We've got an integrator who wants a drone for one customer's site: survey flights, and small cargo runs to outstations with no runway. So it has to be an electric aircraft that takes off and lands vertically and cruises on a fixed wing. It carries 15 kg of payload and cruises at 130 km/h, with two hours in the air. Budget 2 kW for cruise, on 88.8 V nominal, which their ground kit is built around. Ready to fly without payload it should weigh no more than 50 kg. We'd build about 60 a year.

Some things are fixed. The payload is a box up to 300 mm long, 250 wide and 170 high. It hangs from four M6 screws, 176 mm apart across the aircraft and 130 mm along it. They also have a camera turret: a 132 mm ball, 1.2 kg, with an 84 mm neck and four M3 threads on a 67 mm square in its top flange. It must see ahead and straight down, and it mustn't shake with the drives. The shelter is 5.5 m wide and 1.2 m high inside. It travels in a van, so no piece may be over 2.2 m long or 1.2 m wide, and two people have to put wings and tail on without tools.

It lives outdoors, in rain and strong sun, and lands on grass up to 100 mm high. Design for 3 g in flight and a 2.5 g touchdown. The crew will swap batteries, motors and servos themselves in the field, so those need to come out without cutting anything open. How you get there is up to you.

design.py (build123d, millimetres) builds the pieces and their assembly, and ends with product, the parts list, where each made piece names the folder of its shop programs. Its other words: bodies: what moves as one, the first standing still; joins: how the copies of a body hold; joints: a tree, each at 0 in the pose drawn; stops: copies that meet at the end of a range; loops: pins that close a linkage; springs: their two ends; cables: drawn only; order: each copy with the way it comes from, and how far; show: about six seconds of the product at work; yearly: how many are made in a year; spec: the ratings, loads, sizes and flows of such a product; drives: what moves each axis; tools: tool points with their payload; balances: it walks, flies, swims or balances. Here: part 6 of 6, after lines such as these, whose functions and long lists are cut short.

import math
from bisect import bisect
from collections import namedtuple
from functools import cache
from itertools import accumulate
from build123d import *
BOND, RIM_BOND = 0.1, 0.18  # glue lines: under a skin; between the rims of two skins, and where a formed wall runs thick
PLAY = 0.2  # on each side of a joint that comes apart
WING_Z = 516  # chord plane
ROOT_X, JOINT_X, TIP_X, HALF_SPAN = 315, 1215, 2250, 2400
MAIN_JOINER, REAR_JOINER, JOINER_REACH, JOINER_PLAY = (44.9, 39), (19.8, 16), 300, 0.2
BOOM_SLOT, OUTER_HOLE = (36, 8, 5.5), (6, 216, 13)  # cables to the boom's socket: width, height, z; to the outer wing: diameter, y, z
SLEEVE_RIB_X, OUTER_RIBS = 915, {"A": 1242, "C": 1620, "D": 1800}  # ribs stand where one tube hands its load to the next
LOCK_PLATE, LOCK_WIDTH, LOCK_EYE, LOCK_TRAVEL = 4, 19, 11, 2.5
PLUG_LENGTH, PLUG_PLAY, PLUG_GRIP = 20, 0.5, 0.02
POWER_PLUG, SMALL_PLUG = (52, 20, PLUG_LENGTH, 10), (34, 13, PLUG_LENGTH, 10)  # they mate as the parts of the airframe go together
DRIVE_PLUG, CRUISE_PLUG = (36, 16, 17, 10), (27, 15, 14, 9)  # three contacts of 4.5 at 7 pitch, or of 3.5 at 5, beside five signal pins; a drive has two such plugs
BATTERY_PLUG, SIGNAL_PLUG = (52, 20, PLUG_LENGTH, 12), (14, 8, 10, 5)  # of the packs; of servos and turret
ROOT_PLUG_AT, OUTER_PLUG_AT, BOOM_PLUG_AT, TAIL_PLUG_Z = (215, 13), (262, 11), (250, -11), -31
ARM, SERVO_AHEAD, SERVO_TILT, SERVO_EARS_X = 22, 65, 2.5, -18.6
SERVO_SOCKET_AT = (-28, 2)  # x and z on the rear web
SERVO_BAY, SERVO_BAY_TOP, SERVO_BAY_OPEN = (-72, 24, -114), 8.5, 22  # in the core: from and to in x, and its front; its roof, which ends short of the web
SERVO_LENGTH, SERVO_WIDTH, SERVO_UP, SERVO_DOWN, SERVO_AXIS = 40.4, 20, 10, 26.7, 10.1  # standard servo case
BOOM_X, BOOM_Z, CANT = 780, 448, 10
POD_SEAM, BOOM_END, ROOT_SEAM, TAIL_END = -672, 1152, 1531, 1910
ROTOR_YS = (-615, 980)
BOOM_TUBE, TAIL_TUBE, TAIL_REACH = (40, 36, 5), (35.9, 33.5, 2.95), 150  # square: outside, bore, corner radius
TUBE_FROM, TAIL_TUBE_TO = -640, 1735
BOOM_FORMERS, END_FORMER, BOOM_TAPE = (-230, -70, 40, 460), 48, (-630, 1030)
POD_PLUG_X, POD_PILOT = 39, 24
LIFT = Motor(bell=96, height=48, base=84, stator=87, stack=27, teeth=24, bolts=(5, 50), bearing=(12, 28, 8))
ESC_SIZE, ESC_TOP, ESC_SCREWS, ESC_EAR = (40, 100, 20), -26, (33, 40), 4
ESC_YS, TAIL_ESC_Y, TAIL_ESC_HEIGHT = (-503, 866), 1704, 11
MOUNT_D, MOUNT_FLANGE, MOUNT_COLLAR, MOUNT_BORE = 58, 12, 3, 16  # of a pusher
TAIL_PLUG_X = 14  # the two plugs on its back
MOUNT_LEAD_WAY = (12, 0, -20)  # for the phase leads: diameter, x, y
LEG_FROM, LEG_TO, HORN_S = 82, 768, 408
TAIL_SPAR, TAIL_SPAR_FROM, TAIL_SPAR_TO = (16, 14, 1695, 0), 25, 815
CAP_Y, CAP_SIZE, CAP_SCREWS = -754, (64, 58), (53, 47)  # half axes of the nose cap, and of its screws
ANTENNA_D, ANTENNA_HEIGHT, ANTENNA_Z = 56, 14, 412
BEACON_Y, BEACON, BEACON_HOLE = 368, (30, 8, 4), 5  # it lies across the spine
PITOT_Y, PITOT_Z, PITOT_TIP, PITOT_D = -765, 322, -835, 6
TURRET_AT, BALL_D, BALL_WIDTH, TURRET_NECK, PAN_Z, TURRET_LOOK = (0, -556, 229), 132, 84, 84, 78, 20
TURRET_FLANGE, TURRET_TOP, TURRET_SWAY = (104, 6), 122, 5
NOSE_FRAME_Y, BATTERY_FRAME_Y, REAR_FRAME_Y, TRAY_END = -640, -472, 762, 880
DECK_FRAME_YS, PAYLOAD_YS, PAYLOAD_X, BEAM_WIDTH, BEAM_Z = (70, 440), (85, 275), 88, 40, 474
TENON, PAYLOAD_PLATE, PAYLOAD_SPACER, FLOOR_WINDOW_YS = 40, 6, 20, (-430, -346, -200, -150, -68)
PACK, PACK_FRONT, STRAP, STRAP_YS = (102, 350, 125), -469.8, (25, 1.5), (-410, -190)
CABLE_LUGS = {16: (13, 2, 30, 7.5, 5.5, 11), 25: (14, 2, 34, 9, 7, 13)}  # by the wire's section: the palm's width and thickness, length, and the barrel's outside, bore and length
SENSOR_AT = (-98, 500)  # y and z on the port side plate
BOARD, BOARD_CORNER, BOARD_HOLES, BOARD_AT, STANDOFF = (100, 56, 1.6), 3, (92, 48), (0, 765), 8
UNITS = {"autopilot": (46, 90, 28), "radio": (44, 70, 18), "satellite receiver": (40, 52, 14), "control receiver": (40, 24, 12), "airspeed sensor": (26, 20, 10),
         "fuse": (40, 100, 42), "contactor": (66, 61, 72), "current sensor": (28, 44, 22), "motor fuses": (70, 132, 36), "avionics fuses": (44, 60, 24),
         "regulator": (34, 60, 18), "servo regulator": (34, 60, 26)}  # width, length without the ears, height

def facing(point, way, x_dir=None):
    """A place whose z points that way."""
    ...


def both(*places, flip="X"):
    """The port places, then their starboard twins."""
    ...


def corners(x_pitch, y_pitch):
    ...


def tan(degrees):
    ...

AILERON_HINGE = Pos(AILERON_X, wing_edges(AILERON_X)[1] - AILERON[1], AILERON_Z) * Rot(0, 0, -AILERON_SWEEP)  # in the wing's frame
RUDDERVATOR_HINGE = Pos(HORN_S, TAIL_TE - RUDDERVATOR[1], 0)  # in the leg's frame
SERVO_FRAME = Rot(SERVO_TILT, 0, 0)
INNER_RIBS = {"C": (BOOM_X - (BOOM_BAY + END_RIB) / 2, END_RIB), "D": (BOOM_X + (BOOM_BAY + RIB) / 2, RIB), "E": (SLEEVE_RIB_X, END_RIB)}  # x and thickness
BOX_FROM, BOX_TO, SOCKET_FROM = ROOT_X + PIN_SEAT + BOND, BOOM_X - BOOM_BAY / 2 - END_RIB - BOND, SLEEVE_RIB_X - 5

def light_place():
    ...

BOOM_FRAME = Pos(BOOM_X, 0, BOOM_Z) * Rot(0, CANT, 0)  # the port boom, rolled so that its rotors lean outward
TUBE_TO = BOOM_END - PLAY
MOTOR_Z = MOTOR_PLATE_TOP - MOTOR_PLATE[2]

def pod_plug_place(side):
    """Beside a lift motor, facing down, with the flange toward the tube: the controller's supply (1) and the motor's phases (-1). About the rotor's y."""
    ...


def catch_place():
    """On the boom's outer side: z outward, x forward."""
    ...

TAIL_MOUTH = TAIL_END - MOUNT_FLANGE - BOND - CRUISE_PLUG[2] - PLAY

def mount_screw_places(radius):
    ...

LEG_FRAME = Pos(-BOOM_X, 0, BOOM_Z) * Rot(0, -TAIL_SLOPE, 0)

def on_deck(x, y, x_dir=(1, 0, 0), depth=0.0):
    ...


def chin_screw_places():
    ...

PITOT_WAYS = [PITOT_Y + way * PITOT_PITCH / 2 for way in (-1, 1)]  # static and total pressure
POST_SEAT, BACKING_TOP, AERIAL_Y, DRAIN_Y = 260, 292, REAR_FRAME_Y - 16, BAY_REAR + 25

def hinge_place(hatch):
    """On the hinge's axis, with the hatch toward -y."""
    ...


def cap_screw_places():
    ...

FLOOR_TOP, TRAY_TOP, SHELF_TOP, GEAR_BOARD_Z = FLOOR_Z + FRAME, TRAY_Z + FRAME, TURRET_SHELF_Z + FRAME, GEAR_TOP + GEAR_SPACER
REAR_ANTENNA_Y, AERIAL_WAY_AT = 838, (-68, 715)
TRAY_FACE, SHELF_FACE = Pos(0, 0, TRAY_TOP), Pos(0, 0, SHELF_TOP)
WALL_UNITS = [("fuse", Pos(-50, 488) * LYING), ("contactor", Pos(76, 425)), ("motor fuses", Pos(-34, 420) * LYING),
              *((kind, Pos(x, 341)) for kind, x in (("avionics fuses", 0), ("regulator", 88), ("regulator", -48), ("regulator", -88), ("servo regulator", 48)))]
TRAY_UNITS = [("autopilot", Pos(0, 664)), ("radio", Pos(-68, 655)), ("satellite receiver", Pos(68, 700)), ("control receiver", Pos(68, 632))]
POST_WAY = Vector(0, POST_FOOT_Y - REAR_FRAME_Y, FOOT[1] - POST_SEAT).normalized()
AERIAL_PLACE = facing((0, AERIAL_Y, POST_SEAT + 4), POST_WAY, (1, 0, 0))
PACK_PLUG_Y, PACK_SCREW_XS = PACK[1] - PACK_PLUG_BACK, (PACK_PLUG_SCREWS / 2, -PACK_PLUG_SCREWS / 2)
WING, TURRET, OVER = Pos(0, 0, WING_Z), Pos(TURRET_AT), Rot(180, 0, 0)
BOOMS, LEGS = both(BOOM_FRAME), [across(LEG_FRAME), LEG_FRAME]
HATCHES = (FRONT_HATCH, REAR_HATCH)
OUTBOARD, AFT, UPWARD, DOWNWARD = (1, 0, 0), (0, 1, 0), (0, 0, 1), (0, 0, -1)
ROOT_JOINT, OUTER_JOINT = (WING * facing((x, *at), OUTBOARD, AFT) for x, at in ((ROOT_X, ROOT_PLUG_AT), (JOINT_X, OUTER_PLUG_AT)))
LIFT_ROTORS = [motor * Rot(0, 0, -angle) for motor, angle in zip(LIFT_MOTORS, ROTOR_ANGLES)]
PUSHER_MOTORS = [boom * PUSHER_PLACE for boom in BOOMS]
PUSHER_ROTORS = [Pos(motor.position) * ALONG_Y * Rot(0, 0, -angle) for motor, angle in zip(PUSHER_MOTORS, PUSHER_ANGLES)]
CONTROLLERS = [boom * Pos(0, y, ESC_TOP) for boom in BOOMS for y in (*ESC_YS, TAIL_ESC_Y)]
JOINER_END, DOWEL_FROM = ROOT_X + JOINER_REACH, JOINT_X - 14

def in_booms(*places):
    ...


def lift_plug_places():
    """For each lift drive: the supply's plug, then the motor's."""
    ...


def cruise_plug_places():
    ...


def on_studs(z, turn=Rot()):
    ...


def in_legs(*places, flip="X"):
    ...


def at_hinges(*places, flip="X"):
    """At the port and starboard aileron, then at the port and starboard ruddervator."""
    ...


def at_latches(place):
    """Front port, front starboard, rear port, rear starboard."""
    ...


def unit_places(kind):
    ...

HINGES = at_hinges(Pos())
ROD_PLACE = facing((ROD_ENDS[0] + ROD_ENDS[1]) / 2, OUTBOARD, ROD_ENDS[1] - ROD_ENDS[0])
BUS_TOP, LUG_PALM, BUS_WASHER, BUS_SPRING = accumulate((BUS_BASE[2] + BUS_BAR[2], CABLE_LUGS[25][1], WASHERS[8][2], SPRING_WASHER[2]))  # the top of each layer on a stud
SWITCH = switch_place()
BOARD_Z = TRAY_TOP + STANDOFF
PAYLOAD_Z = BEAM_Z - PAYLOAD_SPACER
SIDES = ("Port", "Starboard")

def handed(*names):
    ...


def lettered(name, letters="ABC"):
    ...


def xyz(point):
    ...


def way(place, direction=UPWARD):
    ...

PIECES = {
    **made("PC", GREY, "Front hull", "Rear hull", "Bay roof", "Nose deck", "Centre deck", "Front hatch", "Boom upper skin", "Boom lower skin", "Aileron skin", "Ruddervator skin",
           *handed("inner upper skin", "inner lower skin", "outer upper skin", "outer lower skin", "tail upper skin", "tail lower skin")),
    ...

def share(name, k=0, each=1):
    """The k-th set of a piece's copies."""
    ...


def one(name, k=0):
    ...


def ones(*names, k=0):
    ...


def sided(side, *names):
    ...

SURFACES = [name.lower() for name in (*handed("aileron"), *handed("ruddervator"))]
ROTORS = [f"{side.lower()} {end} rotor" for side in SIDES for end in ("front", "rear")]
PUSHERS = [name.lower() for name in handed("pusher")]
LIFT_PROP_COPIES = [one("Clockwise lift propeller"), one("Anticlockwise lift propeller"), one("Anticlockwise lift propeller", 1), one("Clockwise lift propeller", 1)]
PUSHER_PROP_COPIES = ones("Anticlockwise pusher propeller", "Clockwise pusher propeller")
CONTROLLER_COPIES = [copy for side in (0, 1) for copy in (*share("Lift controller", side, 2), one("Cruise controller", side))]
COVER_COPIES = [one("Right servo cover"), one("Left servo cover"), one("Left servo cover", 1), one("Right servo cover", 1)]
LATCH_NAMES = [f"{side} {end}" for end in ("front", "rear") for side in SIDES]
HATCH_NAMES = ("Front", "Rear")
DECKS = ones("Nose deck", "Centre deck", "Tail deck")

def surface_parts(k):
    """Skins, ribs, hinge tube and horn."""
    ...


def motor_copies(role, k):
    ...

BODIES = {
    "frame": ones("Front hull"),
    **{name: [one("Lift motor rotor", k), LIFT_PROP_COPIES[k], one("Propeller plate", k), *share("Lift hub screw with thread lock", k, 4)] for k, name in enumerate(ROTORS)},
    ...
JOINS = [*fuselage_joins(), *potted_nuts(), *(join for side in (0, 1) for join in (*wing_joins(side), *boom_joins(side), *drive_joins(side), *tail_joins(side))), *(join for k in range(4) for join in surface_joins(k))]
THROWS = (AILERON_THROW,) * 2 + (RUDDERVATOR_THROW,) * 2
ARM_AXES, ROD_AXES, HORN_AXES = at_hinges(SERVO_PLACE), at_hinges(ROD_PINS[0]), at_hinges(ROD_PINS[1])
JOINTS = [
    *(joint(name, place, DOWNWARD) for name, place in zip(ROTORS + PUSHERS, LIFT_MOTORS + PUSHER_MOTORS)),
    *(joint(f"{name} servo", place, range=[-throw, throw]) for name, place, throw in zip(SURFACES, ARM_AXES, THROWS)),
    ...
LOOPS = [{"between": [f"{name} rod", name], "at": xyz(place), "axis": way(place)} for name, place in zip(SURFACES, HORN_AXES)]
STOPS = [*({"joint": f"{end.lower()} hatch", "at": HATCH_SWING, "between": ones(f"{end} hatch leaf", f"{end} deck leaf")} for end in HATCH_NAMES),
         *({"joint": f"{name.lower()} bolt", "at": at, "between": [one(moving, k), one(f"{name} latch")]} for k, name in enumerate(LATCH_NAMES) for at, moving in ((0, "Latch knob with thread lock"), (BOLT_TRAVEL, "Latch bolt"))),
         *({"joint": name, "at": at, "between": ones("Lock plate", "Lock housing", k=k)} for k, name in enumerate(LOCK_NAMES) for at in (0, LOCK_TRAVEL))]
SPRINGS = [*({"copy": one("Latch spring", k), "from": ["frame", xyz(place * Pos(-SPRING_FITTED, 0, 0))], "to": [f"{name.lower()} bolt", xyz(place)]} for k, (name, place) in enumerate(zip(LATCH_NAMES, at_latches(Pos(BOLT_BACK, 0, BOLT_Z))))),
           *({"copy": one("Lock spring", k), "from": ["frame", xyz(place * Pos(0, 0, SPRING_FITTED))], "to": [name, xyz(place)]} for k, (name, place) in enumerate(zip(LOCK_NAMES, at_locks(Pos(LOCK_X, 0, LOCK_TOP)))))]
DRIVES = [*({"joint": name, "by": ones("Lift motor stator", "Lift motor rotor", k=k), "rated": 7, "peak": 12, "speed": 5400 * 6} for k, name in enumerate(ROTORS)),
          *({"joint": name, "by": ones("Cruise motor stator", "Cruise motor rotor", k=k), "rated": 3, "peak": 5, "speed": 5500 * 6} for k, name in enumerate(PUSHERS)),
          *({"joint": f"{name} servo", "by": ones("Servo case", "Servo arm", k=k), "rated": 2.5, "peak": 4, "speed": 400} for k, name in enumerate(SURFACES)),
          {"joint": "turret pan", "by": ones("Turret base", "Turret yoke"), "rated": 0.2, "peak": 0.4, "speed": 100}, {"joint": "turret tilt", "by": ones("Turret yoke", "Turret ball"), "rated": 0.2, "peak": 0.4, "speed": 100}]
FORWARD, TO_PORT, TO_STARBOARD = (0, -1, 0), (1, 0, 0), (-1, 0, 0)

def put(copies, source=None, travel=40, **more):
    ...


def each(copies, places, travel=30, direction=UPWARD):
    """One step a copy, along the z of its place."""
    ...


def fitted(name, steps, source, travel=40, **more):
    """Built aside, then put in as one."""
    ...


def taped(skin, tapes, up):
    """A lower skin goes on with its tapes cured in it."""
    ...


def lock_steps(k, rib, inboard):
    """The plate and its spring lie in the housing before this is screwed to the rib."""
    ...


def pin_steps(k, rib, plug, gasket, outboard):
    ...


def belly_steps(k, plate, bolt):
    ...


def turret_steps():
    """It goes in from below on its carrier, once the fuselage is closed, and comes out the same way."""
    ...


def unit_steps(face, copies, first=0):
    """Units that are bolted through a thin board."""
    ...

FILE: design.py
def fuselage_steps():
    bus = [put(one("Bus base")), put(share("Bus stud", 0, 3), FORWARD), put(one("Bus bar"), FORWARD), put(share("Bus bar screw with thread lock", 0, 2), FORWARD), put([one("Battery lug"), *share("Return lug", 0, 2)], FORWARD),
           *(put(share(name, 0, 3), FORWARD) for name in ("Bus washer", "Bus spring washer", "Bus nut")), put(one("Bus cover"), FORWARD), put(share("Bus cover screw with nylon patch", 0, 2), FORWARD)]
    wall = [put(one("Front wall frame")), *fitted("bus", bus, FORWARD), put(share("Bus base screw", 0, 4), FORWARD),
            put([*ones("Main fuse", "Contactor", "Motor fuse block", "Avionics fuse block", "Servo regulator"), *share("Regulator", 0, 3)], FORWARD), put(share("Unit screw", 0, 2 * len(WALL_UNITS)), FORWARD)]
    front = [put(one("Battery floor")), put(one("Battery stop"), UPWARD), put(one("Battery frame"), FORWARD), *fitted("power wall", wall, AFT), put(one("Turret shelf"), FORWARD), put(one("Nose frame"), FORWARD), *unit_steps(SHELF_FACE, ones("Airspeed sensor"), len(TRAY_UNITS)),
             put(one("Battery pad"), FORWARD), *fitted("gear box", [put(one("Gear board")), put(share("Gear nut", 0, 4), UPWARD), put(one("Front gear frame"), FORWARD), put(one("Rear gear frame"), AFT)], DOWNWARD),
             put(share("Turret buffer", 0, 4), DOWNWARD), put(share("Buffer nut", 0, 4), UPWARD, 15)]
    tray = [put(one("Avionics tray")), put(one("Post frame"), DOWNWARD), put(share("Keel plate", 0, 2), FORWARD, 60), put(one("Rear wall frame"), FORWARD), put(share("Board spacer", 0, 4), UPWARD), put(one("Interface board"), UPWARD), put(share("Board screw", 0, 4), UPWARD),
            put(share("Board nut", 0, 4), DOWNWARD), put(one("Satellite antenna", 1), UPWARD),
            *unit_steps(TRAY_FACE, ones("Autopilot", "Data radio", "Satellite receiver", "Control receiver"))]
    post = [put(one("Rear post")), put(one("Foot insert"), DOWNWARD), put(one("Rubber foot"), DOWNWARD), put(one("Foot screw with thread lock"), DOWNWARD), put(one("Radio aerial"), -POST_WAY, 100)]
    rear = [put(one("Rear hull")), *fitted("post backing", [put(one("Post backing")), put(share("Post insert", 0, 4), UPWARD)], UPWARD, 260), *fitted("rear post", post, DOWNWARD), put(share("Post bolt with nylon patch", 0, 4), DOWNWARD, 50),
            *fitted("avionics tray", tray, UPWARD, 270)]
    middle = [put(one("Side plate")), put([*share("Payload beam", 0, 2), *ones("Front deck frame", "Rear deck frame")], TO_STARBOARD), put(one("Side plate", 1), TO_STARBOARD)]
    deck = [put(DECKS[1]), put(DECKS[0], FORWARD), put(DECKS[2], AFT), put(one("Front rim aft"), DOWNWARD), put(one("Front rim fore"), DOWNWARD), put(one("Rear rim"), DOWNWARD),
            *fitted("nose antenna", [put(one("Antenna cup")), put(one("Satellite antenna"), UPWARD)], DOWNWARD), put(one("Beacon"), UPWARD)]
    stubs = [step for side, out in enumerate((TO_PORT, TO_STARBOARD)) for step in
             [*fitted(f"{SIDES[side].lower()} stub rib", [*lock_steps(2 * side, one("Stub rib", side), -Vector(out)), put(one("Power socket", 2 * side), out)], out), *(put(fairing, DOWNWARD) for fairing in sided(side, *lettered("root fairing")))]]
    chin = chin_screw_places()
    return [put(one("Front hull")), *each(share("Chin nut", 0, len(chin)), chin, 15), put(one("Arming switch"), way(SWITCH)), put(one("Switch nut"), way(SWITCH, DOWNWARD)),
            *fitted("pitot", [put(one("Pitot mast")), put(one("Pitot tube"), FORWARD)], DOWNWARD), *fitted("front frame", front, UPWARD, 270), *belly_steps(0, "Gear bow", "Gear bolt with nylon patch"),
            put(share("Gear shoe", 0, 2), DOWNWARD), put(one("Bay roof"), AFT), *fitted("rear fuselage", rear, AFT),
            *fitted("side plates", middle, UPWARD, 280), *(put(strip, path=[[0, -100, 0], [0, 0, 130]]) for strip in share("Splice strip", 0, 4)),
            put(one("Current sensor"), TO_STARBOARD), put(share("Unit screw", len(WALL_UNITS), 2), TO_STARBOARD),
            put(ones("Main sleeve", "Rear sleeve"), TO_PORT, 500), *stubs, *belly_steps(1, "Payload plate", "Belly bolt"), put(share("Belly washer", 0, 4), UPWARD), put(share("Belly nut", 0, 4), UPWARD),
            put(ones(*handed("front chine tape", "rear chine tape")), UPWARD), *fitted("deck", deck, UPWARD, 200), *turret_steps(),
            put(one("Nose cap"), UPWARD), *each(share("Nose cap screw", 0, 4), cap_screw_places()), put(ones("Front hatch seal", "Rear hatch seal"), in_place="wound")]  # the tape is stuck on from its roll


def hatch_steps(k):
    end, place = HATCH_NAMES[k], hinge_place(HATCHES[k])
    hinge = [put(one(f"{end} deck leaf")), put(one(f"{end} hatch leaf"), way(place, FORWARD)), put(one("Hinge pin", k), TO_PORT, 50)]
    steps = [put(one(f"{end} hatch"), UPWARD), *fitted(f"{end.lower()} hinge", hinge, way(place))]
    for n in (2 * k, 2 * k + 1):
        name, seat = LATCH_NAMES[n], at_latches(Pos())[n]
        latch = [put(one(f"{name} latch")), *(put(copy, way(seat, OUTBOARD), 50) for copy in ones("Latch spring", "Latch bolt", k=n)), put(one("Latch knob with thread lock", n), way(seat)), put(one(f"{name} keeper"), way(seat, OUTBOARD))]
        steps += fitted(f"{name.lower()} latch", latch, way(seat))
    return steps


def surface_steps(k):
    skins, ribs, tube, horn = surface_parts(k)
    along, up, kind = Vector(way(HINGES[k], OUTBOARD)), way(HINGES[k]), ("Aileron", "Ruddervator")[k // 2]
    bushes = share(f"{kind} bush", k % 2, 4)
    return [put(skins[1]), put([*ribs, *share(f"{kind} hanger", k % 2, 2)], up), put(bushes[:2], along, 15), put(tube, along, 900), put(bushes[2], -along), put(bushes[3], along), put(skins[0], up),
            *fitted(f"{SURFACES[k]} horn", [put(horn), put(one("Horn insert", k), way(HORN_AXES[k]))], -Vector(up))]


def servo_steps(k):
    cover, pin = at_hinges(SERVO_FRAME)[k], way(HORN_AXES[k])
    unit = [put(COVER_COPIES[k]), put(ones("Servo case", "Servo arm", k=k), way(cover)), put(share("Servo screw", k, 4), pin), put(one("Pushrod", k), way(at_hinges(ROD_PLACE, flip="Y")[k], OUTBOARD), 80), put(one("Pushrod pin with thread lock", 2 * k), pin)]
    return [put(one("Servo well", k), way(HINGES[k], DOWNWARD)), put(one("Servo socket", k), path=[way(HINGES[k], (0, -20, 0)), way(HINGES[k], (0, 0, -40))]),
            put(one("Servo plug", k), path=[way(HINGES[k], (0, -10, 0)), way(HINGES[k], (0, 0, -40))]), *fitted(f"{SURFACES[k]} servo", unit, way(cover, DOWNWARD)), put(share("Servo cover screw", k, 4), way(cover, DOWNWARD)), put(one("Pushrod pin with thread lock", 2 * k + 1), pin)]


def inner_wing_steps(side, out):
    """The spars are bonded on a jig that holds both joiners at their pitch, and the stops are set to the joiners' ends. The cables are drawn in before the skins go on."""
    of, name = lambda *names: ones(*names, k=side), SIDES[side].lower()
    ribs, cores, rings, reach = of(*lettered("Inner rib", INNER_RIBS)), sided(side, *lettered("inner core")), share("Spar ring", side, 2), BOOM_X - ROOT_X
    extension = [put(of("Spar extension")), put(rings[0], -out), put(rings[1], out, 320)]
    return [put(ribs[0]), put(of("Main spar", "Rear spar"), out, reach), put(of("Spar stop"), out, 360), put([*of("Front hardpoint", "Rear hardpoint"), one("Power socket", 2 * side + 1)], out, 160),
            put(ribs[1], out, 140), put(cores[1], out, 140), put(ribs[2], out), *(put(copy, -out, reach) for copy in (*of("Boom box end", "Box core", "Root box end", "Box sleeve"), cores[0])),
            *fitted(f"{name} root rib", pin_steps(2 * side, of("Root rib"), one("Power plug", 2 * side), of("Root gasket"), out), -out), *fitted(f"{name} spar extension", extension, out, 320), put(of("Outer spar sleeve"), out), put(cores[2], out, 310),
            *fitted(f"{name} end rib", [*lock_steps(2 * side + 1, of("Inner end rib"), -out), put(one("Small socket", 2 * side), out)], out),
            *taped(sided(side, "inner lower skin"), sided(side, "inner nose tape", "trailing tape"), UPWARD), put(sided(side, "inner upper skin"), UPWARD, 60)]


def outer_wing_steps(side, out):
    of, name = lambda *names: ones(*names, k=side), SIDES[side].lower()
    ribs, cores, along = of(*lettered("Outer rib", OUTER_RIBS)), sided(side, *lettered("outer core")), Vector(way(at_hinges(facing((0, 0, 0), OUTBOARD))[side]))
    aileron = [*surface_steps(side), put(sided(side, "inner hinge block"), -along), put(sided(side, "outer hinge block"), along)]
    return [*pin_steps(2 * side + 1, of("Outer root rib"), one("Small plug", 2 * side), of("Outer gasket"), out), put(of("Outer spar", "Wing dowel"), out, 320), put(ribs[0], out, 580), put(cores[0], out, 580),
            put(ribs[1], out, 210), put(cores[1], out, 210), put(ribs[2], out), put(of("Tip spar"), out, 210), put(cores[2], out, 460), put(of("Aileron web"), AFT),
            *fitted(f"{name} wing tip", [put(sided(side, "wing tip")), put(one(("Red tip light", "Green tip light")[side]), DOWNWARD)], out),
            *taped(sided(side, "outer lower skin"), sided(side, "outer nose tape"), UPWARD), *fitted(f"{name} aileron", aileron, UPWARD), put(sided(side, "outer upper skin"), UPWARD, 60), *servo_steps(side)]


def socket_steps(kind, k):
    """The k-th socket of the lift or cruise drives, and its two screws."""
    first, places = (0, lift_plug_places()) if kind == "Drive" else (len(lift_plug_places()), cruise_plug_places())
    return [put(one(f"{kind} socket", k), way(places[k]), 70), put(share("Socket screw", first + k, 2), way(places[k]), 70)]


def controller_steps(k, kind, drive):
    """Its two leads are led to the motor's opening; there the phases' socket is screwed down and the supply plugged in, before the motor goes in."""
    down, places = way(CONTROLLERS[k], DOWNWARD), lift_plug_places() if kind == "Drive" else cruise_plug_places()
    return [put(CONTROLLER_COPIES[k], down, 50), put(share("Controller screw", k, 4), down), *socket_steps(kind, 2 * drive + 1), put(one(f"{kind} plug", 2 * drive), way(places[2 * drive]), 70)]


def boom_steps(side):
    """The lugs are bonded on the tube in a jig; the tube is then drilled through them, and the sleeves are bonded in."""
    of, boom, name = lambda *names: ones(*names, k=side), BOOMS[side], SIDES[side].lower()
    up, down = way(boom), way(boom, DOWNWARD)
    cradles, sleeves = share("Controller cradle", side, 2), [[*share("Short pod sleeve", side, 2), *share("Middle pod sleeve", side, 2)], share("Long pod sleeve", side, 4)]
    frames = [[put(frame), put(sleeves[pod], up, 70), *socket_steps("Drive", 4 * side + 2 * pod)] for pod, frame in enumerate(of("Front pod frame", "Rear pod frame"))]
    steps = [put(sided(side, "boom tube")), put([*share("Boom lug", side, 4), *share("Boom former", side, len(BOOM_FORMERS))], up), put(share("Crush sleeve", side, 4), UPWARD, 80),
             put(cradles[0], FORWARD, ESC_YS[0] - TUBE_FROM + 40), put(cradles[1], AFT, TUBE_TO - ESC_YS[1] + 40),
             *fitted(f"{name} front pod frame", frames[0], FORWARD, 90), *fitted(f"{name} rear pod frame", frames[1], AFT, TUBE_TO - ROTOR_YS[1] + 60),
             *fitted(f"{name} boom end", [put(of("Boom end")), put(one("Small socket", 2 * side + 1), AFT)], AFT, 60),
             *taped(of("Boom lower skin"), of("Left boom tape", "Right boom tape"), up), put(of("Boom upper skin"), up, 70), put(of("Pod nose"), FORWARD),
             put(sided(side, "boom fairing"), UPWARD), put(one("Power plug", 2 * side + 1), UPWARD)]
    for k in (2 * side, 2 * side + 1):
        drive = [put(motor_copies("Lift", k)), put(one("Motor plate", k), up), put(share("Lift motor screw with thread lock", k, 4), up), put(one("Drive plug", 2 * k + 1), up)]
        steps += [*controller_steps(k + side, "Drive", k), *fitted(f"{ROTORS[k]} motor", drive, down, 70)]
    return [*steps, put([*share("Short pod screw with nylon patch", side, 2), *share("Middle pod screw with nylon patch", side, 2), *share("Long pod screw with nylon patch", side, 4)], up, 70)]


def tail_steps(side):
    of, name = lambda *names: ones(*names, k=side), SIDES[side].lower()
    along, up = way(in_legs(facing((0, 0, 0), OUTBOARD))[side]), Vector(way(LEGS[side]))
    drive = [put(motor_copies("Cruise", side)), put(of("Pusher mount"), FORWARD), put(of("Lead bush"), FORWARD), put(share("Cruise motor screw with thread lock", side, 4), FORWARD), put(one("Cruise plug", 2 * side + 1), FORWARD)]
    return [put(of("Tail boom")), put(one("Small plug", 2 * side + 1), FORWARD), put(of("Tail tube"), AFT, 560), put(sided(side, "tail root"), AFT, 400), *socket_steps("Cruise", 2 * side), put(of("Tail spar"), along, 100),
            put(sided(side, "tail core"), along, TAIL_SPAR_TO - LEG_FROM), put(of("Ruddervator web"), AFT, 120),
            *fitted(f"{name} ruddervator", surface_steps(2 + side), along, 20), put(sided(side, "apex"), along, 80),
            *taped(sided(side, "tail lower skin"), of("Tail nose tape"), up), put(sided(side, "tail upper skin"), up), *servo_steps(2 + side), *controller_steps(3 * side + 2, "Cruise", side),
            *fitted(f"{name} cruise motor", drive, AFT, 50), *each(share("Mount screw with thread lock", side, 3), [PUSHER_MOTORS[side] * place for place in mount_screw_places(0)])]


def latch_steps(k):
    """The first time, each latch is set on shut, hooked on its plate, and both are screwed down with the tail pushed home."""
    place = in_booms(*both(catch_place(), flip="Y"))[k]
    return [put(ones("Tail latch", "Tail catch", k=k), way(place)), put([*share("Tail latch screw", k, 2), *share("Tail catch screw", k, 2)], way(place))]


def rigging_steps(side, out):
    """Booms and wings go on with each lock's button held in."""
    name, pressed = SIDES[side].lower(), lambda k: {one("Lock plate", k): [0, 0, LOCK_TRAVEL]}
    inner = [*inner_wing_steps(side, out), *fitted(f"{name} boom", boom_steps(side), DOWNWARD), put(share("Boom washer", side, 4), DOWNWARD), put(share("Boom bolt with nylon patch", side, 4), DOWNWARD, 100)]
    return [*fitted(f"{name} inner wing", inner, out, JOINER_REACH + 10, aside=pressed(2 * side)), *fitted(f"{name} outer wing", outer_wing_steps(side, out), out, JOINT_X - SOCKET_FROM, aside=pressed(2 * side + 1))]


def propeller_steps(k):
    rotor, prop, screws = [*zip(LIFT_ROTORS, LIFT_PROP_COPIES, ["Lift"] * 4), *zip(PUSHER_ROTORS, PUSHER_PROP_COPIES, ["Pusher"] * 2)][k]
    return [put(prop, way(rotor)), put(one("Propeller plate", k), way(rotor)), put(share(f"{screws} hub screw with thread lock", k % 4, 4), way(rotor))]


TAIL_STEPS = [*tail_steps(1), put(share("Apex dowel", 0, 2), TO_PORT), *fitted("port tail", tail_steps(0), TO_PORT), put(share("Apex screw", 0, 2), DOWNWARD)]
ORDER = [*fuselage_steps(), *(put(pack, UPWARD, 290) for pack in share("Battery", 0, 2)), put(share("Battery strap", 0, 2), in_place="wound"), put(share("Battery plug", 0, 2), UPWARD),
         put(share("Battery plug screw", 0, 4), UPWARD), *hatch_steps(0), *hatch_steps(1),
         put(ones("Main joiner", "Rear joiner"), TO_PORT, ROOT_X + JOINER_END + 10), *rigging_steps(0, Vector(TO_PORT)), *rigging_steps(1, Vector(TO_STARBOARD)),
         *fitted("tail", TAIL_STEPS, AFT, TAIL_REACH + 10), *(step for k in range(4) for step in latch_steps(k)), *(step for k in range(6) for step in propeller_steps(k))]


# ---------------------------------------------------------------- the product: cables

RED, BLUE, SHEATH, SLEEVED = "red rubber", "blue rubber", "black rubber", "grey rubber"
PHASES = (RED, BLUE, SHEATH, SLEEVED)  # three phases and the Hall signals
MAIN_CABLE, RETURN_CABLE = 10, 7  # 25 and 16 mm2
SERVO_CABLE, SERVO_POLES = 5, 7.2  # 10 AWG, each way between the servo regulator and the board; pitch of the board's XT60 plug
MOTOR_FEEDS = ((5, -21, -14), (5, -15, -8), (4, -9.5, -2.5))  # to the front, rear and cruise controller: diameter, and place along the root's plug and the boom's


def cable(d, finish, *points):
    """Straight runs between the points, with a bend of four diameters' radius at each, or as much as there is room for."""
    points = [point.position if isinstance(point, Location) else Vector(point) for point in points]
    runs = [b - a for a, b in zip(points, points[1:])]
    through = [(points[0], runs[0])]
    for k, (corner, before, after) in enumerate(zip(points[1:], runs, runs[1:])):
        setback = min(4 * d * tan(before.get_angle(after) / 2) + d, before.length * (0.49 if k else 0.95), after.length * (0.49 if k < len(runs) - 2 else 0.95))
        through += [(corner - before.normalized() * setback, before), (corner + after.normalized() * setback, after)]
    return {"d": d, "finish": finish, "through": [["frame", xyz(at), xyz(run.normalized())] for at, run in [*through, (points[-1], runs[-1])]]}


def twins(d, finish, *points):
    """The same cable on both sides."""
    points = [point.position if isinstance(point, Location) else Vector(point) for point in points]
    return [cable(d, finish, *((side * p.X, p.Y, p.Z) for p in points)) for side in (1, -1)]


def within(place, *points):
    return [place * Pos(point) for point in points]


def loom(place, wires, *points):
    """Wires that run together, on both sides of the aircraft. Each has its diameter, its finish, and its place beside and above the way."""
    points = [Vector(point) for point in points]
    runs = [(b - a).normalized() for a, b in zip(points, points[1:])]
    frames = [place * facing(point, before + after, Vector(UPWARD).cross(before + after)) for point, before, after in zip(points, [runs[0], *runs], [*runs, runs[-1]])]
    return [lead for d, finish, at in wires for lead in twins(d, finish, *(frame * Pos(at) for frame in frames))]


def jumper(d, finish, start, end, z):
    """Up from one socket, across, and down into another."""
    return cable(d, finish, start, (*start[:2], z), (*end[:2], z), end)


def on_unit(kind, x=0, y=0, k=0):
    """A point on a unit's lid."""
    return tuple((unit_places(kind)[k] * Pos(x, y, UNITS[kind][2])).position)


def on_board(x, y):
    return BOARD_AT[0] + x, BOARD_AT[1] + y, BOARD_Z + BOARD[2]


def trunk(x, end):
    """Aft over the wing's sleeves, and down onto the avionics."""
    return [(x, 20, 557), (x, 300, 557), (x, 430, 530), (x, 600, 526), (*end[:2], 515), end]


def between_units(d, finish, start, end, lane):
    """On the power wall: forward from one terminal, across, and back into another."""
    return cable(d, finish, start, (start[0], lane, start[2]), (end[0], lane, end[2]), end)

def battery_cables():
    y, z, socket = PACK_FRONT + PACK_PLUG_Y, FLOOR_TOP + PACK[2] + PLAY + PLUG_LENGTH, ROOT_X - PLAY - PLUG_LENGTH
    lug = lambda k, section: tuple((on_studs(BUS_TOP)[k] * Pos(0, CABLE_LUGS[section][2] - CABLE_LUGS[section][0] / 2, CABLE_LUGS[section][3] / 2)).position)
    to_wing = lambda x, side, pole_y, pole_z: [(x, 20, 542), (x, 120, 558), (x, 165, 558), (x, pole_y, pole_z + 5), (side * 110, pole_y, pole_z), (side * socket, pole_y, pole_z)]
    (fuse_in, fuse_out), sensor, feed = (on_unit("fuse", 0, way * 41) for way in (1, -1)), unit_places("current sensor")[0], lug(0, 25)
    contactor_in, contactor_out = (tuple((unit_places("contactor")[0] * Pos(-UNITS["contactor"][0] / 2, way * 15, 62)).position) for way in (1, -1))
    sensor_in, block = tuple((sensor * Pos(UNITS["current sensor"][0] / 2, -10, 11)).position), on_unit("motor fuses", -10, -46)
    cables = [jumper(MAIN_CABLE, BLUE, (37, y, z), (-37, y, z), z + 40), cable(MAIN_CABLE, RED, (-65, y, z), (-65, y, fuse_in[2]), (fuse_in[0], -112, fuse_in[2]), fuse_in),
              cable(MAIN_CABLE, RED, fuse_out, (fuse_out[0], -98, fuse_out[2]), (fuse_out[0], -96, contactor_in[2]), contactor_in), cable(MAIN_CABLE, RED, contactor_out, (block[0], *contactor_out[1:]), block),
              cable(MAIN_CABLE, SHEATH, (65, y, z), (65, y, sensor_in[2]), (sensor_in[0], y + 4, sensor_in[2]), sensor_in),
              cable(MAIN_CABLE, SHEATH, on_unit("current sensor", 0, 12), (42, SENSOR_AT[0], 514), (feed[0], -80, 545), (*feed[:2], 545), feed),
              between_units(4, RED, on_unit("fuse", -14, 41), on_unit("avionics fuses", -10, 22), -90)]
    for side, k, lane, first in ((-1, 1, 50, 0), (1, 2, 76, 3)):
        start = lug(k, 16)
        cables += [cable(RETURN_CABLE, SHEATH, start, (*start[:2], 530), *to_wing(lane, side, 232, 529 + 4 * (side < 0))),
                   cable(2.5, SLEEVED, (side * 51, y, z), (side * 51, y, 456), (side * 48, -124, 472), (66, -116, 500 - 3 * side), on_unit("current sensor", 9, -3 * side))]
        for n, (d, offset, _) in enumerate(MOTOR_FEEDS, first):
            x, face, level = on_unit("motor fuses", 20, 44 - 11 * n)
            cables.append(cable(d, RED, (x, face, level), (x, -82, level), (x, -82, 526), *to_wing(6 * n - 78, side, ROOT_PLUG_AT[0] + offset, 527 - 2 * side)))
    for d, finish, x, aside in ((4, SHEATH, 10, 0), (2, RED, 16, 5)):  # the avionics' return, and the sensor's supply
        end = on_unit("avionics fuses", x, 22)
        cables.append(cable(d, finish, on_unit("current sensor", aside, -16), (30 + aside, -108 - aside, 474), (26 + aside, -108 - aside, 384), (end[0], -78, end[2]), end))
    for n, (kind, k) in enumerate((("regulator", 0), ("regulator", 1), ("regulator", 2), ("servo regulator", 0))):
        cables += [between_units(2, finish, on_unit("avionics fuses", 12 - 24 * (n in (1, 2)), level - 5 * n), on_unit(kind, 0, level - 5 * n, k), -64) for finish, level in ((RED, 12), (SHEATH, -9))]
    coil, bar = on_unit("contactor", 8, -22), on_unit("avionics fuses", 0, -22)  # the minus of the contactor's coil supply goes to the avionics' return bar
    return [*cables, cable(2, SHEATH, coil, (coil[0], -114, coil[2]), (coil[0], -112, 345), (bar[0], -85, bar[2]), bar)]


def servo_return():
    """From the servo regulator's minus to the board's, so that no servo current passes through the autopilot. It enters the trunk under the leads that cross there."""
    start, end, lane = on_unit("servo regulator", -10, 17), on_board(SERVO_POLES, -20), -13
    return cable(SERVO_CABLE, SHEATH, start, (start[0], -82, start[2]), (start[0], -82, 470), (0, -80, 512), (lane, 20, 542), (lane, 110, 557), *trunk(lane, end)[1:3], (lane, 650, 530), (*end[:2], 522), end)


def avionics_cables():
    riser = lambda start, x, y: [start, (start[0], y, start[2]), (x, y, 384), (x, y, 538)]
    forward = lambda side, y, z: [(side * 107.5, y, 534), (side * 107.5, y, z), (side * 107.5, BATTERY_FRAME_Y + 30, z), (side * 103, BATTERY_FRAME_Y - 14, z)]
    top = TURRET_AT[2] + TURRET_TOP + PLAY + SIGNAL_PLUG[2]
    turret = lambda x, z: [(-85, -520, z + 8), (-75, -590, z + 12), (-30, -605, z + 16), (x, TURRET_AT[1], z + 20), (x, TURRET_AT[1], top)]  # slack enough to unplug it outside
    switch = lambda z, x: [(103, BATTERY_FRAME_Y - 14, z), (x, -625, 396), (x - 4, -680, 394), SWITCH * Pos(0, 0, -22)]
    hose = lambda y, x, nipple: cable(4, "clear", (0, y, PITOT_Z + 4), (0, y, 376), (x, -670, 386), (x + 10, -625, 386), (nipple[0], -575, 372), (*nipple[:2], 372), nipple)  # bonded into the mast
    socket, (way_x, way_y) = on_unit("airspeed sensor", 0, 5), AERIAL_WAY_AT
    return [cable(3, SLEEVED, *riser(on_unit("regulator", 0, 22), 22, -76), *trunk(6, on_unit("autopilot", 8, -32))), cable(3, SLEEVED, *riser(on_unit("regulator", 0, 22, 1), -105, -60), *trunk(-6, on_unit("autopilot", -8, -32))),
            cable(SERVO_CABLE, RED, *riser(on_unit("servo regulator", 0, 22), 27, -70), *trunk(13, on_board(0, -20))), servo_return(), cable(3, SLEEVED, *riser(on_unit("regulator", 0, 22, 2), -105, -55), *trunk(-20, on_unit("radio", 0, -24))),
            cable(4, SLEEVED, on_unit("regulator", -10, -12, 2), (-100, -70, 329), (-107.5, -110, 364), *forward(-1, 0, 364)[2:], *turret(-3, 364)),
            cable(4, BLUE, *trunk(-27, on_unit("radio", 10, -8))[::-1], *forward(-1, -116, 372), *turret(3, 372)),
            cable(3, SHEATH, *trunk(27, on_unit("satellite receiver", 0, -18))[::-1], *forward(1, -121, 366), (30, -610, 396), (0, CAP_Y + 42, 396), (0, CAP_Y + ANTENNA_D / 2, ANTENNA_Z + 10)),
            cable(3, SLEEVED, *trunk(20, on_unit("autopilot", 16, -16))[::-1], *forward(1, -126, 373), (*socket[:2], 373), socket),
            *(hose(y, x, on_unit("airspeed sensor", nipple, -5)) for y, x, nipple in zip(PITOT_WAYS, (39, 45), (-5, 5))),
            cable(3, SLEEVED, on_unit("current sensor", -10, 0), (70, -86, 502), (0, -86, 528), *trunk(-34, on_unit("autopilot", -16, -18))),
            jumper(4, SLEEVED, on_unit("autopilot", -12, 36), on_board(0, 20), 486), jumper(4, SLEEVED, on_unit("autopilot", -16, 8), on_unit("radio", 8, 17), 480),
            jumper(4, SLEEVED, on_unit("autopilot", 16, 30), on_unit("satellite receiver", -10, -4), 480), jumper(4, SLEEVED, on_unit("autopilot", 16, -4), on_unit("control receiver"), 480),
            cable(3, SHEATH, on_unit("satellite receiver", 0, 18), (68, 718, 470), (68, 790, 470), (60, REAR_ANTENNA_Y, TRAY_TOP + 6), (ANTENNA_D / 2, REAR_ANTENNA_Y, TRAY_TOP + 6)),
            cable(3, SHEATH, on_unit("radio", -2, 28), (way_x - 2, 683, 476), (way_x, way_y, 476), (way_x, way_y, 370), (0, AERIAL_Y - 3, 330), AERIAL_PLACE),
            cable(3, SLEEVED, *trunk(34, on_board(-28, 20))[::-1], *forward(1, -116, 359)[:3], *switch(359, 72)),
            cable(2.5, SLEEVED, on_unit("contactor", 20, -22), (98, -112, 403), (107.5, -112, 392), (107.5, -140, 378), (107.5, BATTERY_FRAME_Y + 30, 378), *switch(378, 66)),
            cable(2.5, SLEEVED, *trunk(0, on_board(29, 20))[:1:-1], (0, BEACON_Y, 548), on_deck(0, BEACON_Y) * Pos(0, 0, BOND - 6)),
            *twins(5, SLEEVED, *trunk(41, on_board(41, 0))[:1:-1], (60, 350, 546), (60, ROOT_PLUG_AT[0], 550), (88, ROOT_PLUG_AT[0], 548), (122, ROOT_PLUG_AT[0], 529), ROOT_JOINT * Pos(0, 0, -PLAY - PLUG_LENGTH))]


def servo_lead(hinge, y):
    """The end of the harness, from a hollow of the core into the side of the servo's socket."""
    x, z, lane = SERVO_SOCKET_AT[0] - SIGNAL_PLUG[0] / 2, SERVO_SOCKET_AT[1], SERVO_BAY[0] + 8
    return within(hinge, (-110, y, z), (lane, y, z), (lane, -21, z), (x, -21, z))


def servo_cables():
    """Each servo's own lead is slack enough for the cover to hang while it is unplugged."""
    x, z, case = SERVO_SOCKET_AT[0] - SIGNAL_PLUG[0] / 2, SERVO_SOCKET_AT[1], SERVO_EARS_X - SERVO_DOWN
    return [lead for hinge in (WING * AILERON_HINGE, LEG_FRAME * RUDDERVATOR_HINGE) for lead in twins(3, SHEATH, *within(hinge, (case, -84, z), (-58, -84, z), (-58, -31, z), (x, -31, z)))]


def wing_cables():
    """They run in the cores' hollows; those to the boom pass under the outer wing's, and through the box's end side by side."""
    (root_y, root_z), (outer_y, outer_z), back = ROOT_PLUG_AT, OUTER_PLUG_AT, PLAY + PLUG_LENGTH
    to_boom = lambda y, slot: within(WING, (ROOT_X + back, root_y + y, root_z), (360, root_y + y, root_z), (440, root_y + y, BOOM_SLOT[2]), *((x, BOOM_PLUG_AT[0] + slot, BOOM_SLOT[2]) for x in (680, BOOM_X - POWER_PLUG[1] / 2)))
    return [*(lead for d, *places in MOTOR_FEEDS for lead in twins(d, RED, *to_boom(*places))), *twins(RETURN_CABLE, SHEATH, *to_boom(17, 11)), *twins(4, SLEEVED, *to_boom(-4, 3)),
            *twins(4, SLEEVED, *within(WING, (ROOT_X + back, root_y + 4, root_z), (680, *OUTER_HOLE[1:]), (810, *OUTER_HOLE[1:]), (890, 246, 12), (1000, 250, 12), (1150, outer_y, outer_z), (JOINT_X - back, outer_y, outer_z))),
            *twins(4, SLEEVED, *within(WING, (JOINT_X + back, outer_y + 4, outer_z), (1400, outer_y + 2, outer_z)), *servo_lead(WING * AILERON_HINGE, -88)),
            *twins(2.5, SLEEVED, *within(WING, (JOINT_X + back, outer_y - 6, outer_z), (1600, 245, 12), (1660, 245, 15), (1760, 245, 15), (1850, 240, 12), (TIP_X, 222, 10)), WING * light_place() * Pos(0, 0, -8))]


def boom_cables():
    """They lie over the tube, outboard of the lugs, and pass down beside it to their sockets. A lift drive is fed by 10 AWG; its phases are 12 AWG from the controller to the motor."""
    cables, socket, half = [], BOOM_END - PLAY - PLUG_LENGTH, DRIVE_PLUG[0] / 2
    plug_z, mouth = WING_Z + BOOM_PLUG_AT[1] - PLAY - PLUG_LENGTH - BOOM_Z, pod_plug_place(1).position.Z
    socket_level, plug_level, lane = mouth + DRIVE_PLUG[2] / 2, mouth - DRIVE_PLUG[2] / 2, POD_PLUG_X + 2
    feed, phases = ((5, RED, (0, 2.7)), (5, SHEATH, (0, -2.7)), (3, SLEEVED, (0, 7))), list(zip((4.5, 4.5, 4.5, 2), PHASES, corners(5, 5)))
    along = lambda way, x, z, start: [*(Pos(BOOM_X + 6, BOOM_PLUG_AT[0] + way * start, BOOM_Z + plug_z - drop) for drop in (0, 7)), *within(BOOM_FRAME, (x, BOOM_PLUG_AT[0] + way * 55, z), (x, (-280, 520)[way > 0], z))]
    for way, rotor in zip((-1, 1), ROTOR_YS):
        pod = lambda *points: [(x, rotor - way * run, z) for x, run, z in points]  # run: from the rotor toward the wing
        for d, finish, x, z, start, low in ((5, RED, 7.5, 29, 22, 5), (5, SHEATH, 13.5, 29, 16, -0.5), (3, SLEEVED, 18.5, 30, 10, -5)):
            level = socket_level + low
            cables += twins(d, finish, *along(way, x, z, start), *within(BOOM_FRAME, *pod((x, 200, z), (24.5, 165, level + 16), (26.5, 120, level + 7), (31, 72, level + 4), (lane + 1, 46, level), (POD_PLUG_X, half, level))))
        cables += loom(BOOM_FRAME, feed, *pod((ESC_SIZE[0] / 2 - 1, 84, ESC_TOP - 11), (28, 72, ESC_TOP - 9), (lane + 1, 46, plug_level - 2), (POD_PLUG_X, half, plug_level - 1.5)))
        cables += loom(BOOM_FRAME, phases, *pod((1 - ESC_SIZE[0] / 2, 104, ESC_TOP - 8), (-27, 92, ESC_TOP - 4), (-30, 68, -8), (-lane - 1, 48, socket_level), (-lane, half, socket_level)))
        for k, (d, finish, (aside, rise)) in enumerate(phases):  # the motor's own
            x, z, run = -27 - 3 * k, MOTOR_Z - 3.5, rise - 35
            cables += twins(d, finish, *within(BOOM_FRAME, *pod((x, -math.sqrt(LIFT.base ** 2 / 4 - x * x), z), (aside - lane - 4, run, z), (aside - lane - 1, run, plug_level - rise), (aside - lane, -half, plug_level - rise))))
    for d, finish, x, z, start, side, late in ((4, RED, 11, 35.5, 6, 1, 0), (4, SHEATH, 6, 35.5, 2, -1, 0), (3, SLEEVED, 15.8, 34.8, -2, 1, 10)):
        down = [(side * 9 - late, 860, 28), (side * 9 - late, 1032, 28), (side * 24, 1046 + late, 24), (side * 25, 1066 + late, -5), (side * 24, 1086 + late, -26), (side * 9 - late, 1112, TAIL_PLUG_Z), (side * 9 - late, socket, TAIL_PLUG_Z)]
        cables += twins(d, finish, *along(1, x, z, start), *within(BOOM_FRAME, *down))
    return cables


def tail_cables():
    """A cruise drive is fed by 12 AWG; its phases are 14 AWG."""
    boom, cables, lane, length, top = BOOMS[1], [], 23.2, PLAY + CRUISE_PLUG[2], CRUISE_PLUG[1] / 2
    lid, low = (TAIL_ESC_Y + 44, ESC_TOP), -18.5

    def aft(x, late):
        side = math.copysign(1, x)
        return [(x, BOOM_END + PLAY + PLUG_LENGTH, TAIL_PLUG_Z), (x, 1188, TAIL_PLUG_Z), (side * 23.5, 1208 + late, -24), (side * 24.5, 1245 + late, 10), (side * 21.5, 1268 + late, 23), (x, 1320 + late, lane), (x, 1725, lane)]

    for d, finish, x, late, aside in ((4, RED, 9, 0, 4.5), (4, SHEATH, -9, 0, -4.5), (2.5, SLEEVED, -3, 14, 0)):
        pole, lead = TAIL_PLUG_X + aside, TAIL_PLUG_X + aside - 4
        cables += twins(d, finish, *within(boom, *aft(x, late), (x, 1760, lane), (pole, 1835, 0), (pole, TAIL_MOUTH - length, 0)))
        cables += twins(d, finish, *within(boom, (lead, *lid), (lead, lid[0] + 14, low), (lead, TAIL_MOUTH + length / 2, low), (lead, TAIL_MOUTH + length / 2, -top)))
    for k, ((x, z), d, finish) in enumerate(zip(corners(3.6, 3.6), (3, 3, 3, 2), PHASES)):
        z, pole = z - MOUNT_LEAD_WAY[2], 3.5 * k - TAIL_PLUG_X - 4
        cables += twins(d, finish, *within(boom, (pole + 3, *lid), (pole + 3, lid[0] + 14, -14), (pole, 1835, 0), (pole, TAIL_MOUTH - length, 0)))
        cables += twins(d, finish, *within(boom, (x, TAIL_END + MOUNT_COLLAR, z), (x, TAIL_END - MOUNT_FLANGE, z), (x - 1, TAIL_MOUTH + 27 - z, z), (x + 5 - TAIL_PLUG_X, TAIL_MOUTH + 27 - z, top)))
    return [*cables, *twins(4, SLEEVED, *within(boom, *aft(3, 14), (3, 1738, lane), (19, 1745, 12)), LEG_FRAME * Pos(60, 1738, 0), *servo_lead(LEG_FRAME * RUDDERVATOR_HINGE, -72))]


CABLES = [*battery_cables(), *avionics_cables(), *wing_cables(), *servo_cables(), *boom_cables(), *tail_cables()]


def spin(turns, pushing=0):
    """Diagonal rotors turn alike, and the pushers against each other."""
    return {**{name: hand * 360 * turns for name, hand in zip(ROTORS, (-1, 1, 1, -1))}, **{name: hand * 360 * pushing for name, hand in zip(PUSHERS, (1, -1))}}


def steer(share):
    return {f"{name} servo": share * throw * hand for name, throw, hand in zip(SURFACES, THROWS, (1, 1, 1, -1))}


product = {
    "name": "Twin-boom VTOL fixed-wing drone",
    "yearly": 60,
    "pieces": PIECES,
    "bodies": BODIES,
    "joins": JOINS,
    "joints": JOINTS,
    "loops": LOOPS,
    "stops": STOPS,
    "springs": SPRINGS,
    "drives": DRIVES,
    "tools": [{"on": one("Payload plate"), "at": [0, sum(PAYLOAD_YS) / 2, PAYLOAD_Z - PAYLOAD_PLATE], "payload_kg": 15}],
    "balances": True,  # in the air, by the autopilot; on the ground it stands on three feet
    # Rails
    #   88.8 V, 100.8 V when charged; 160 A in hover at 72 kg and 336 A for seconds, with all six motors at their peak: two 12S packs in series, by 25 mm2 through the 300 A fuse and the contactor
    #     to the motors' fuse block (plus), and through the current sensor to the covered return bar (minus). The packs' plugs are the disconnect
    #   The avionics' fuse block is fed ahead of main fuse and contactor, with 5 A for each regulator and for the sensor; no motor fault takes it down
    #   5 V, 3 A, twice: a regulator each, to the autopilot's two inputs; it feeds both receivers and the airspeed sensor
    #   7.4 V, 25 A: the servo regulator, by a plus and a minus of 10 AWG to the interface board, and through a 5 A fuse for each servo and a small one for each side's lights. No motor depends on it, so the aircraft can land on its rotors without it
    #   12 V, 3 A: a regulator, to the turret and the data radio
    # Loads
    #   Four lift motors, 40 A in hover and 70 A peak, and two cruise motors, 28 A peak: a controller of 80 A or 40 A each, with one plug for supply and CAN, and one for three phases and the Hall signals.
    #     Each has a fuse and a lead of its own through the root and boom plugs: 80 A and 10 AWG for lift, 40 A and 12 AWG for cruise. Each side's 168 A return by 16 mm2 and the plugs' 200 A contact
    #   Controllers' commands: the autopilot's CAN bus, through the interface board and each side's sleeved harness
    #   Four servos with encoders, 2 A in flight and 4.5 A stalled: the autopilot's PWM, through the board; by the outer wing's plug to the aileron, by the boom and tail plugs to the ruddervator
    #   Turret's pan and tilt motors and encoders: its own driver, on the blue data cable to the radio; its slip ring is inside it
    #   Tip lights and beacon: the board's transistor. Antennas: coax to the satellite receiver and the radio. Pitot-static tube: two hoses to the airspeed sensor
    #   Charge left: the packs report cell voltages and temperature, and the sensor current and bus voltage, by CAN to the autopilot, which returns and lands when it runs low.
    #     The packs' CAN ports are isolated, since the upper pack's minus stands up to 50.4 V above the bus's ground
    #   Stop: one pole of the switch on the nose is the contactor's enabling loop: while it is open, the contactor is open too, which cuts all six drives; the other pole tells the autopilot.
    #     The contactor closes and the rotors start only on the ground station's command, with the crew clear; from there on the control receiver's kill channel stops them by CAN.
    #     After landing another command opens the contactor; the autopilot passes it on only with all six motors stopped. Both commands are pulses from the interface board's transistors,
    #     on wires in the switch's two cables that are joined behind it; with no pulse the contactor stays as it is, also while the autopilot restarts.
    #     The contactor's coil supply returns by a lead of its own to the avionics' return bar
    "cables": CABLES,
    "order": ORDER,
    "show": [{"move": {**spin(4), "turret tilt": 70}, "seconds": 2, "steady": True},
             {"move": {**spin(7, 3), **steer(1), "turret pan": 90, "turret tilt": 20}, "seconds": 1.5, "steady": True},
             {"move": {**spin(8, 6), **steer(-1), "turret pan": -90}, "seconds": 1.5, "steady": True},
             {"move": {**spin(8, 8), **steer(0), "turret pan": 0, "turret tilt": 0}, "seconds": 1, "steady": True}],
    "spec": {"grams": 50000,
             "size": [2 * HALF_SPAN, None, None], "volts": 88.8, "watts": 2000, "run_hours": 2, "use": "aircraft, outdoor"},
}
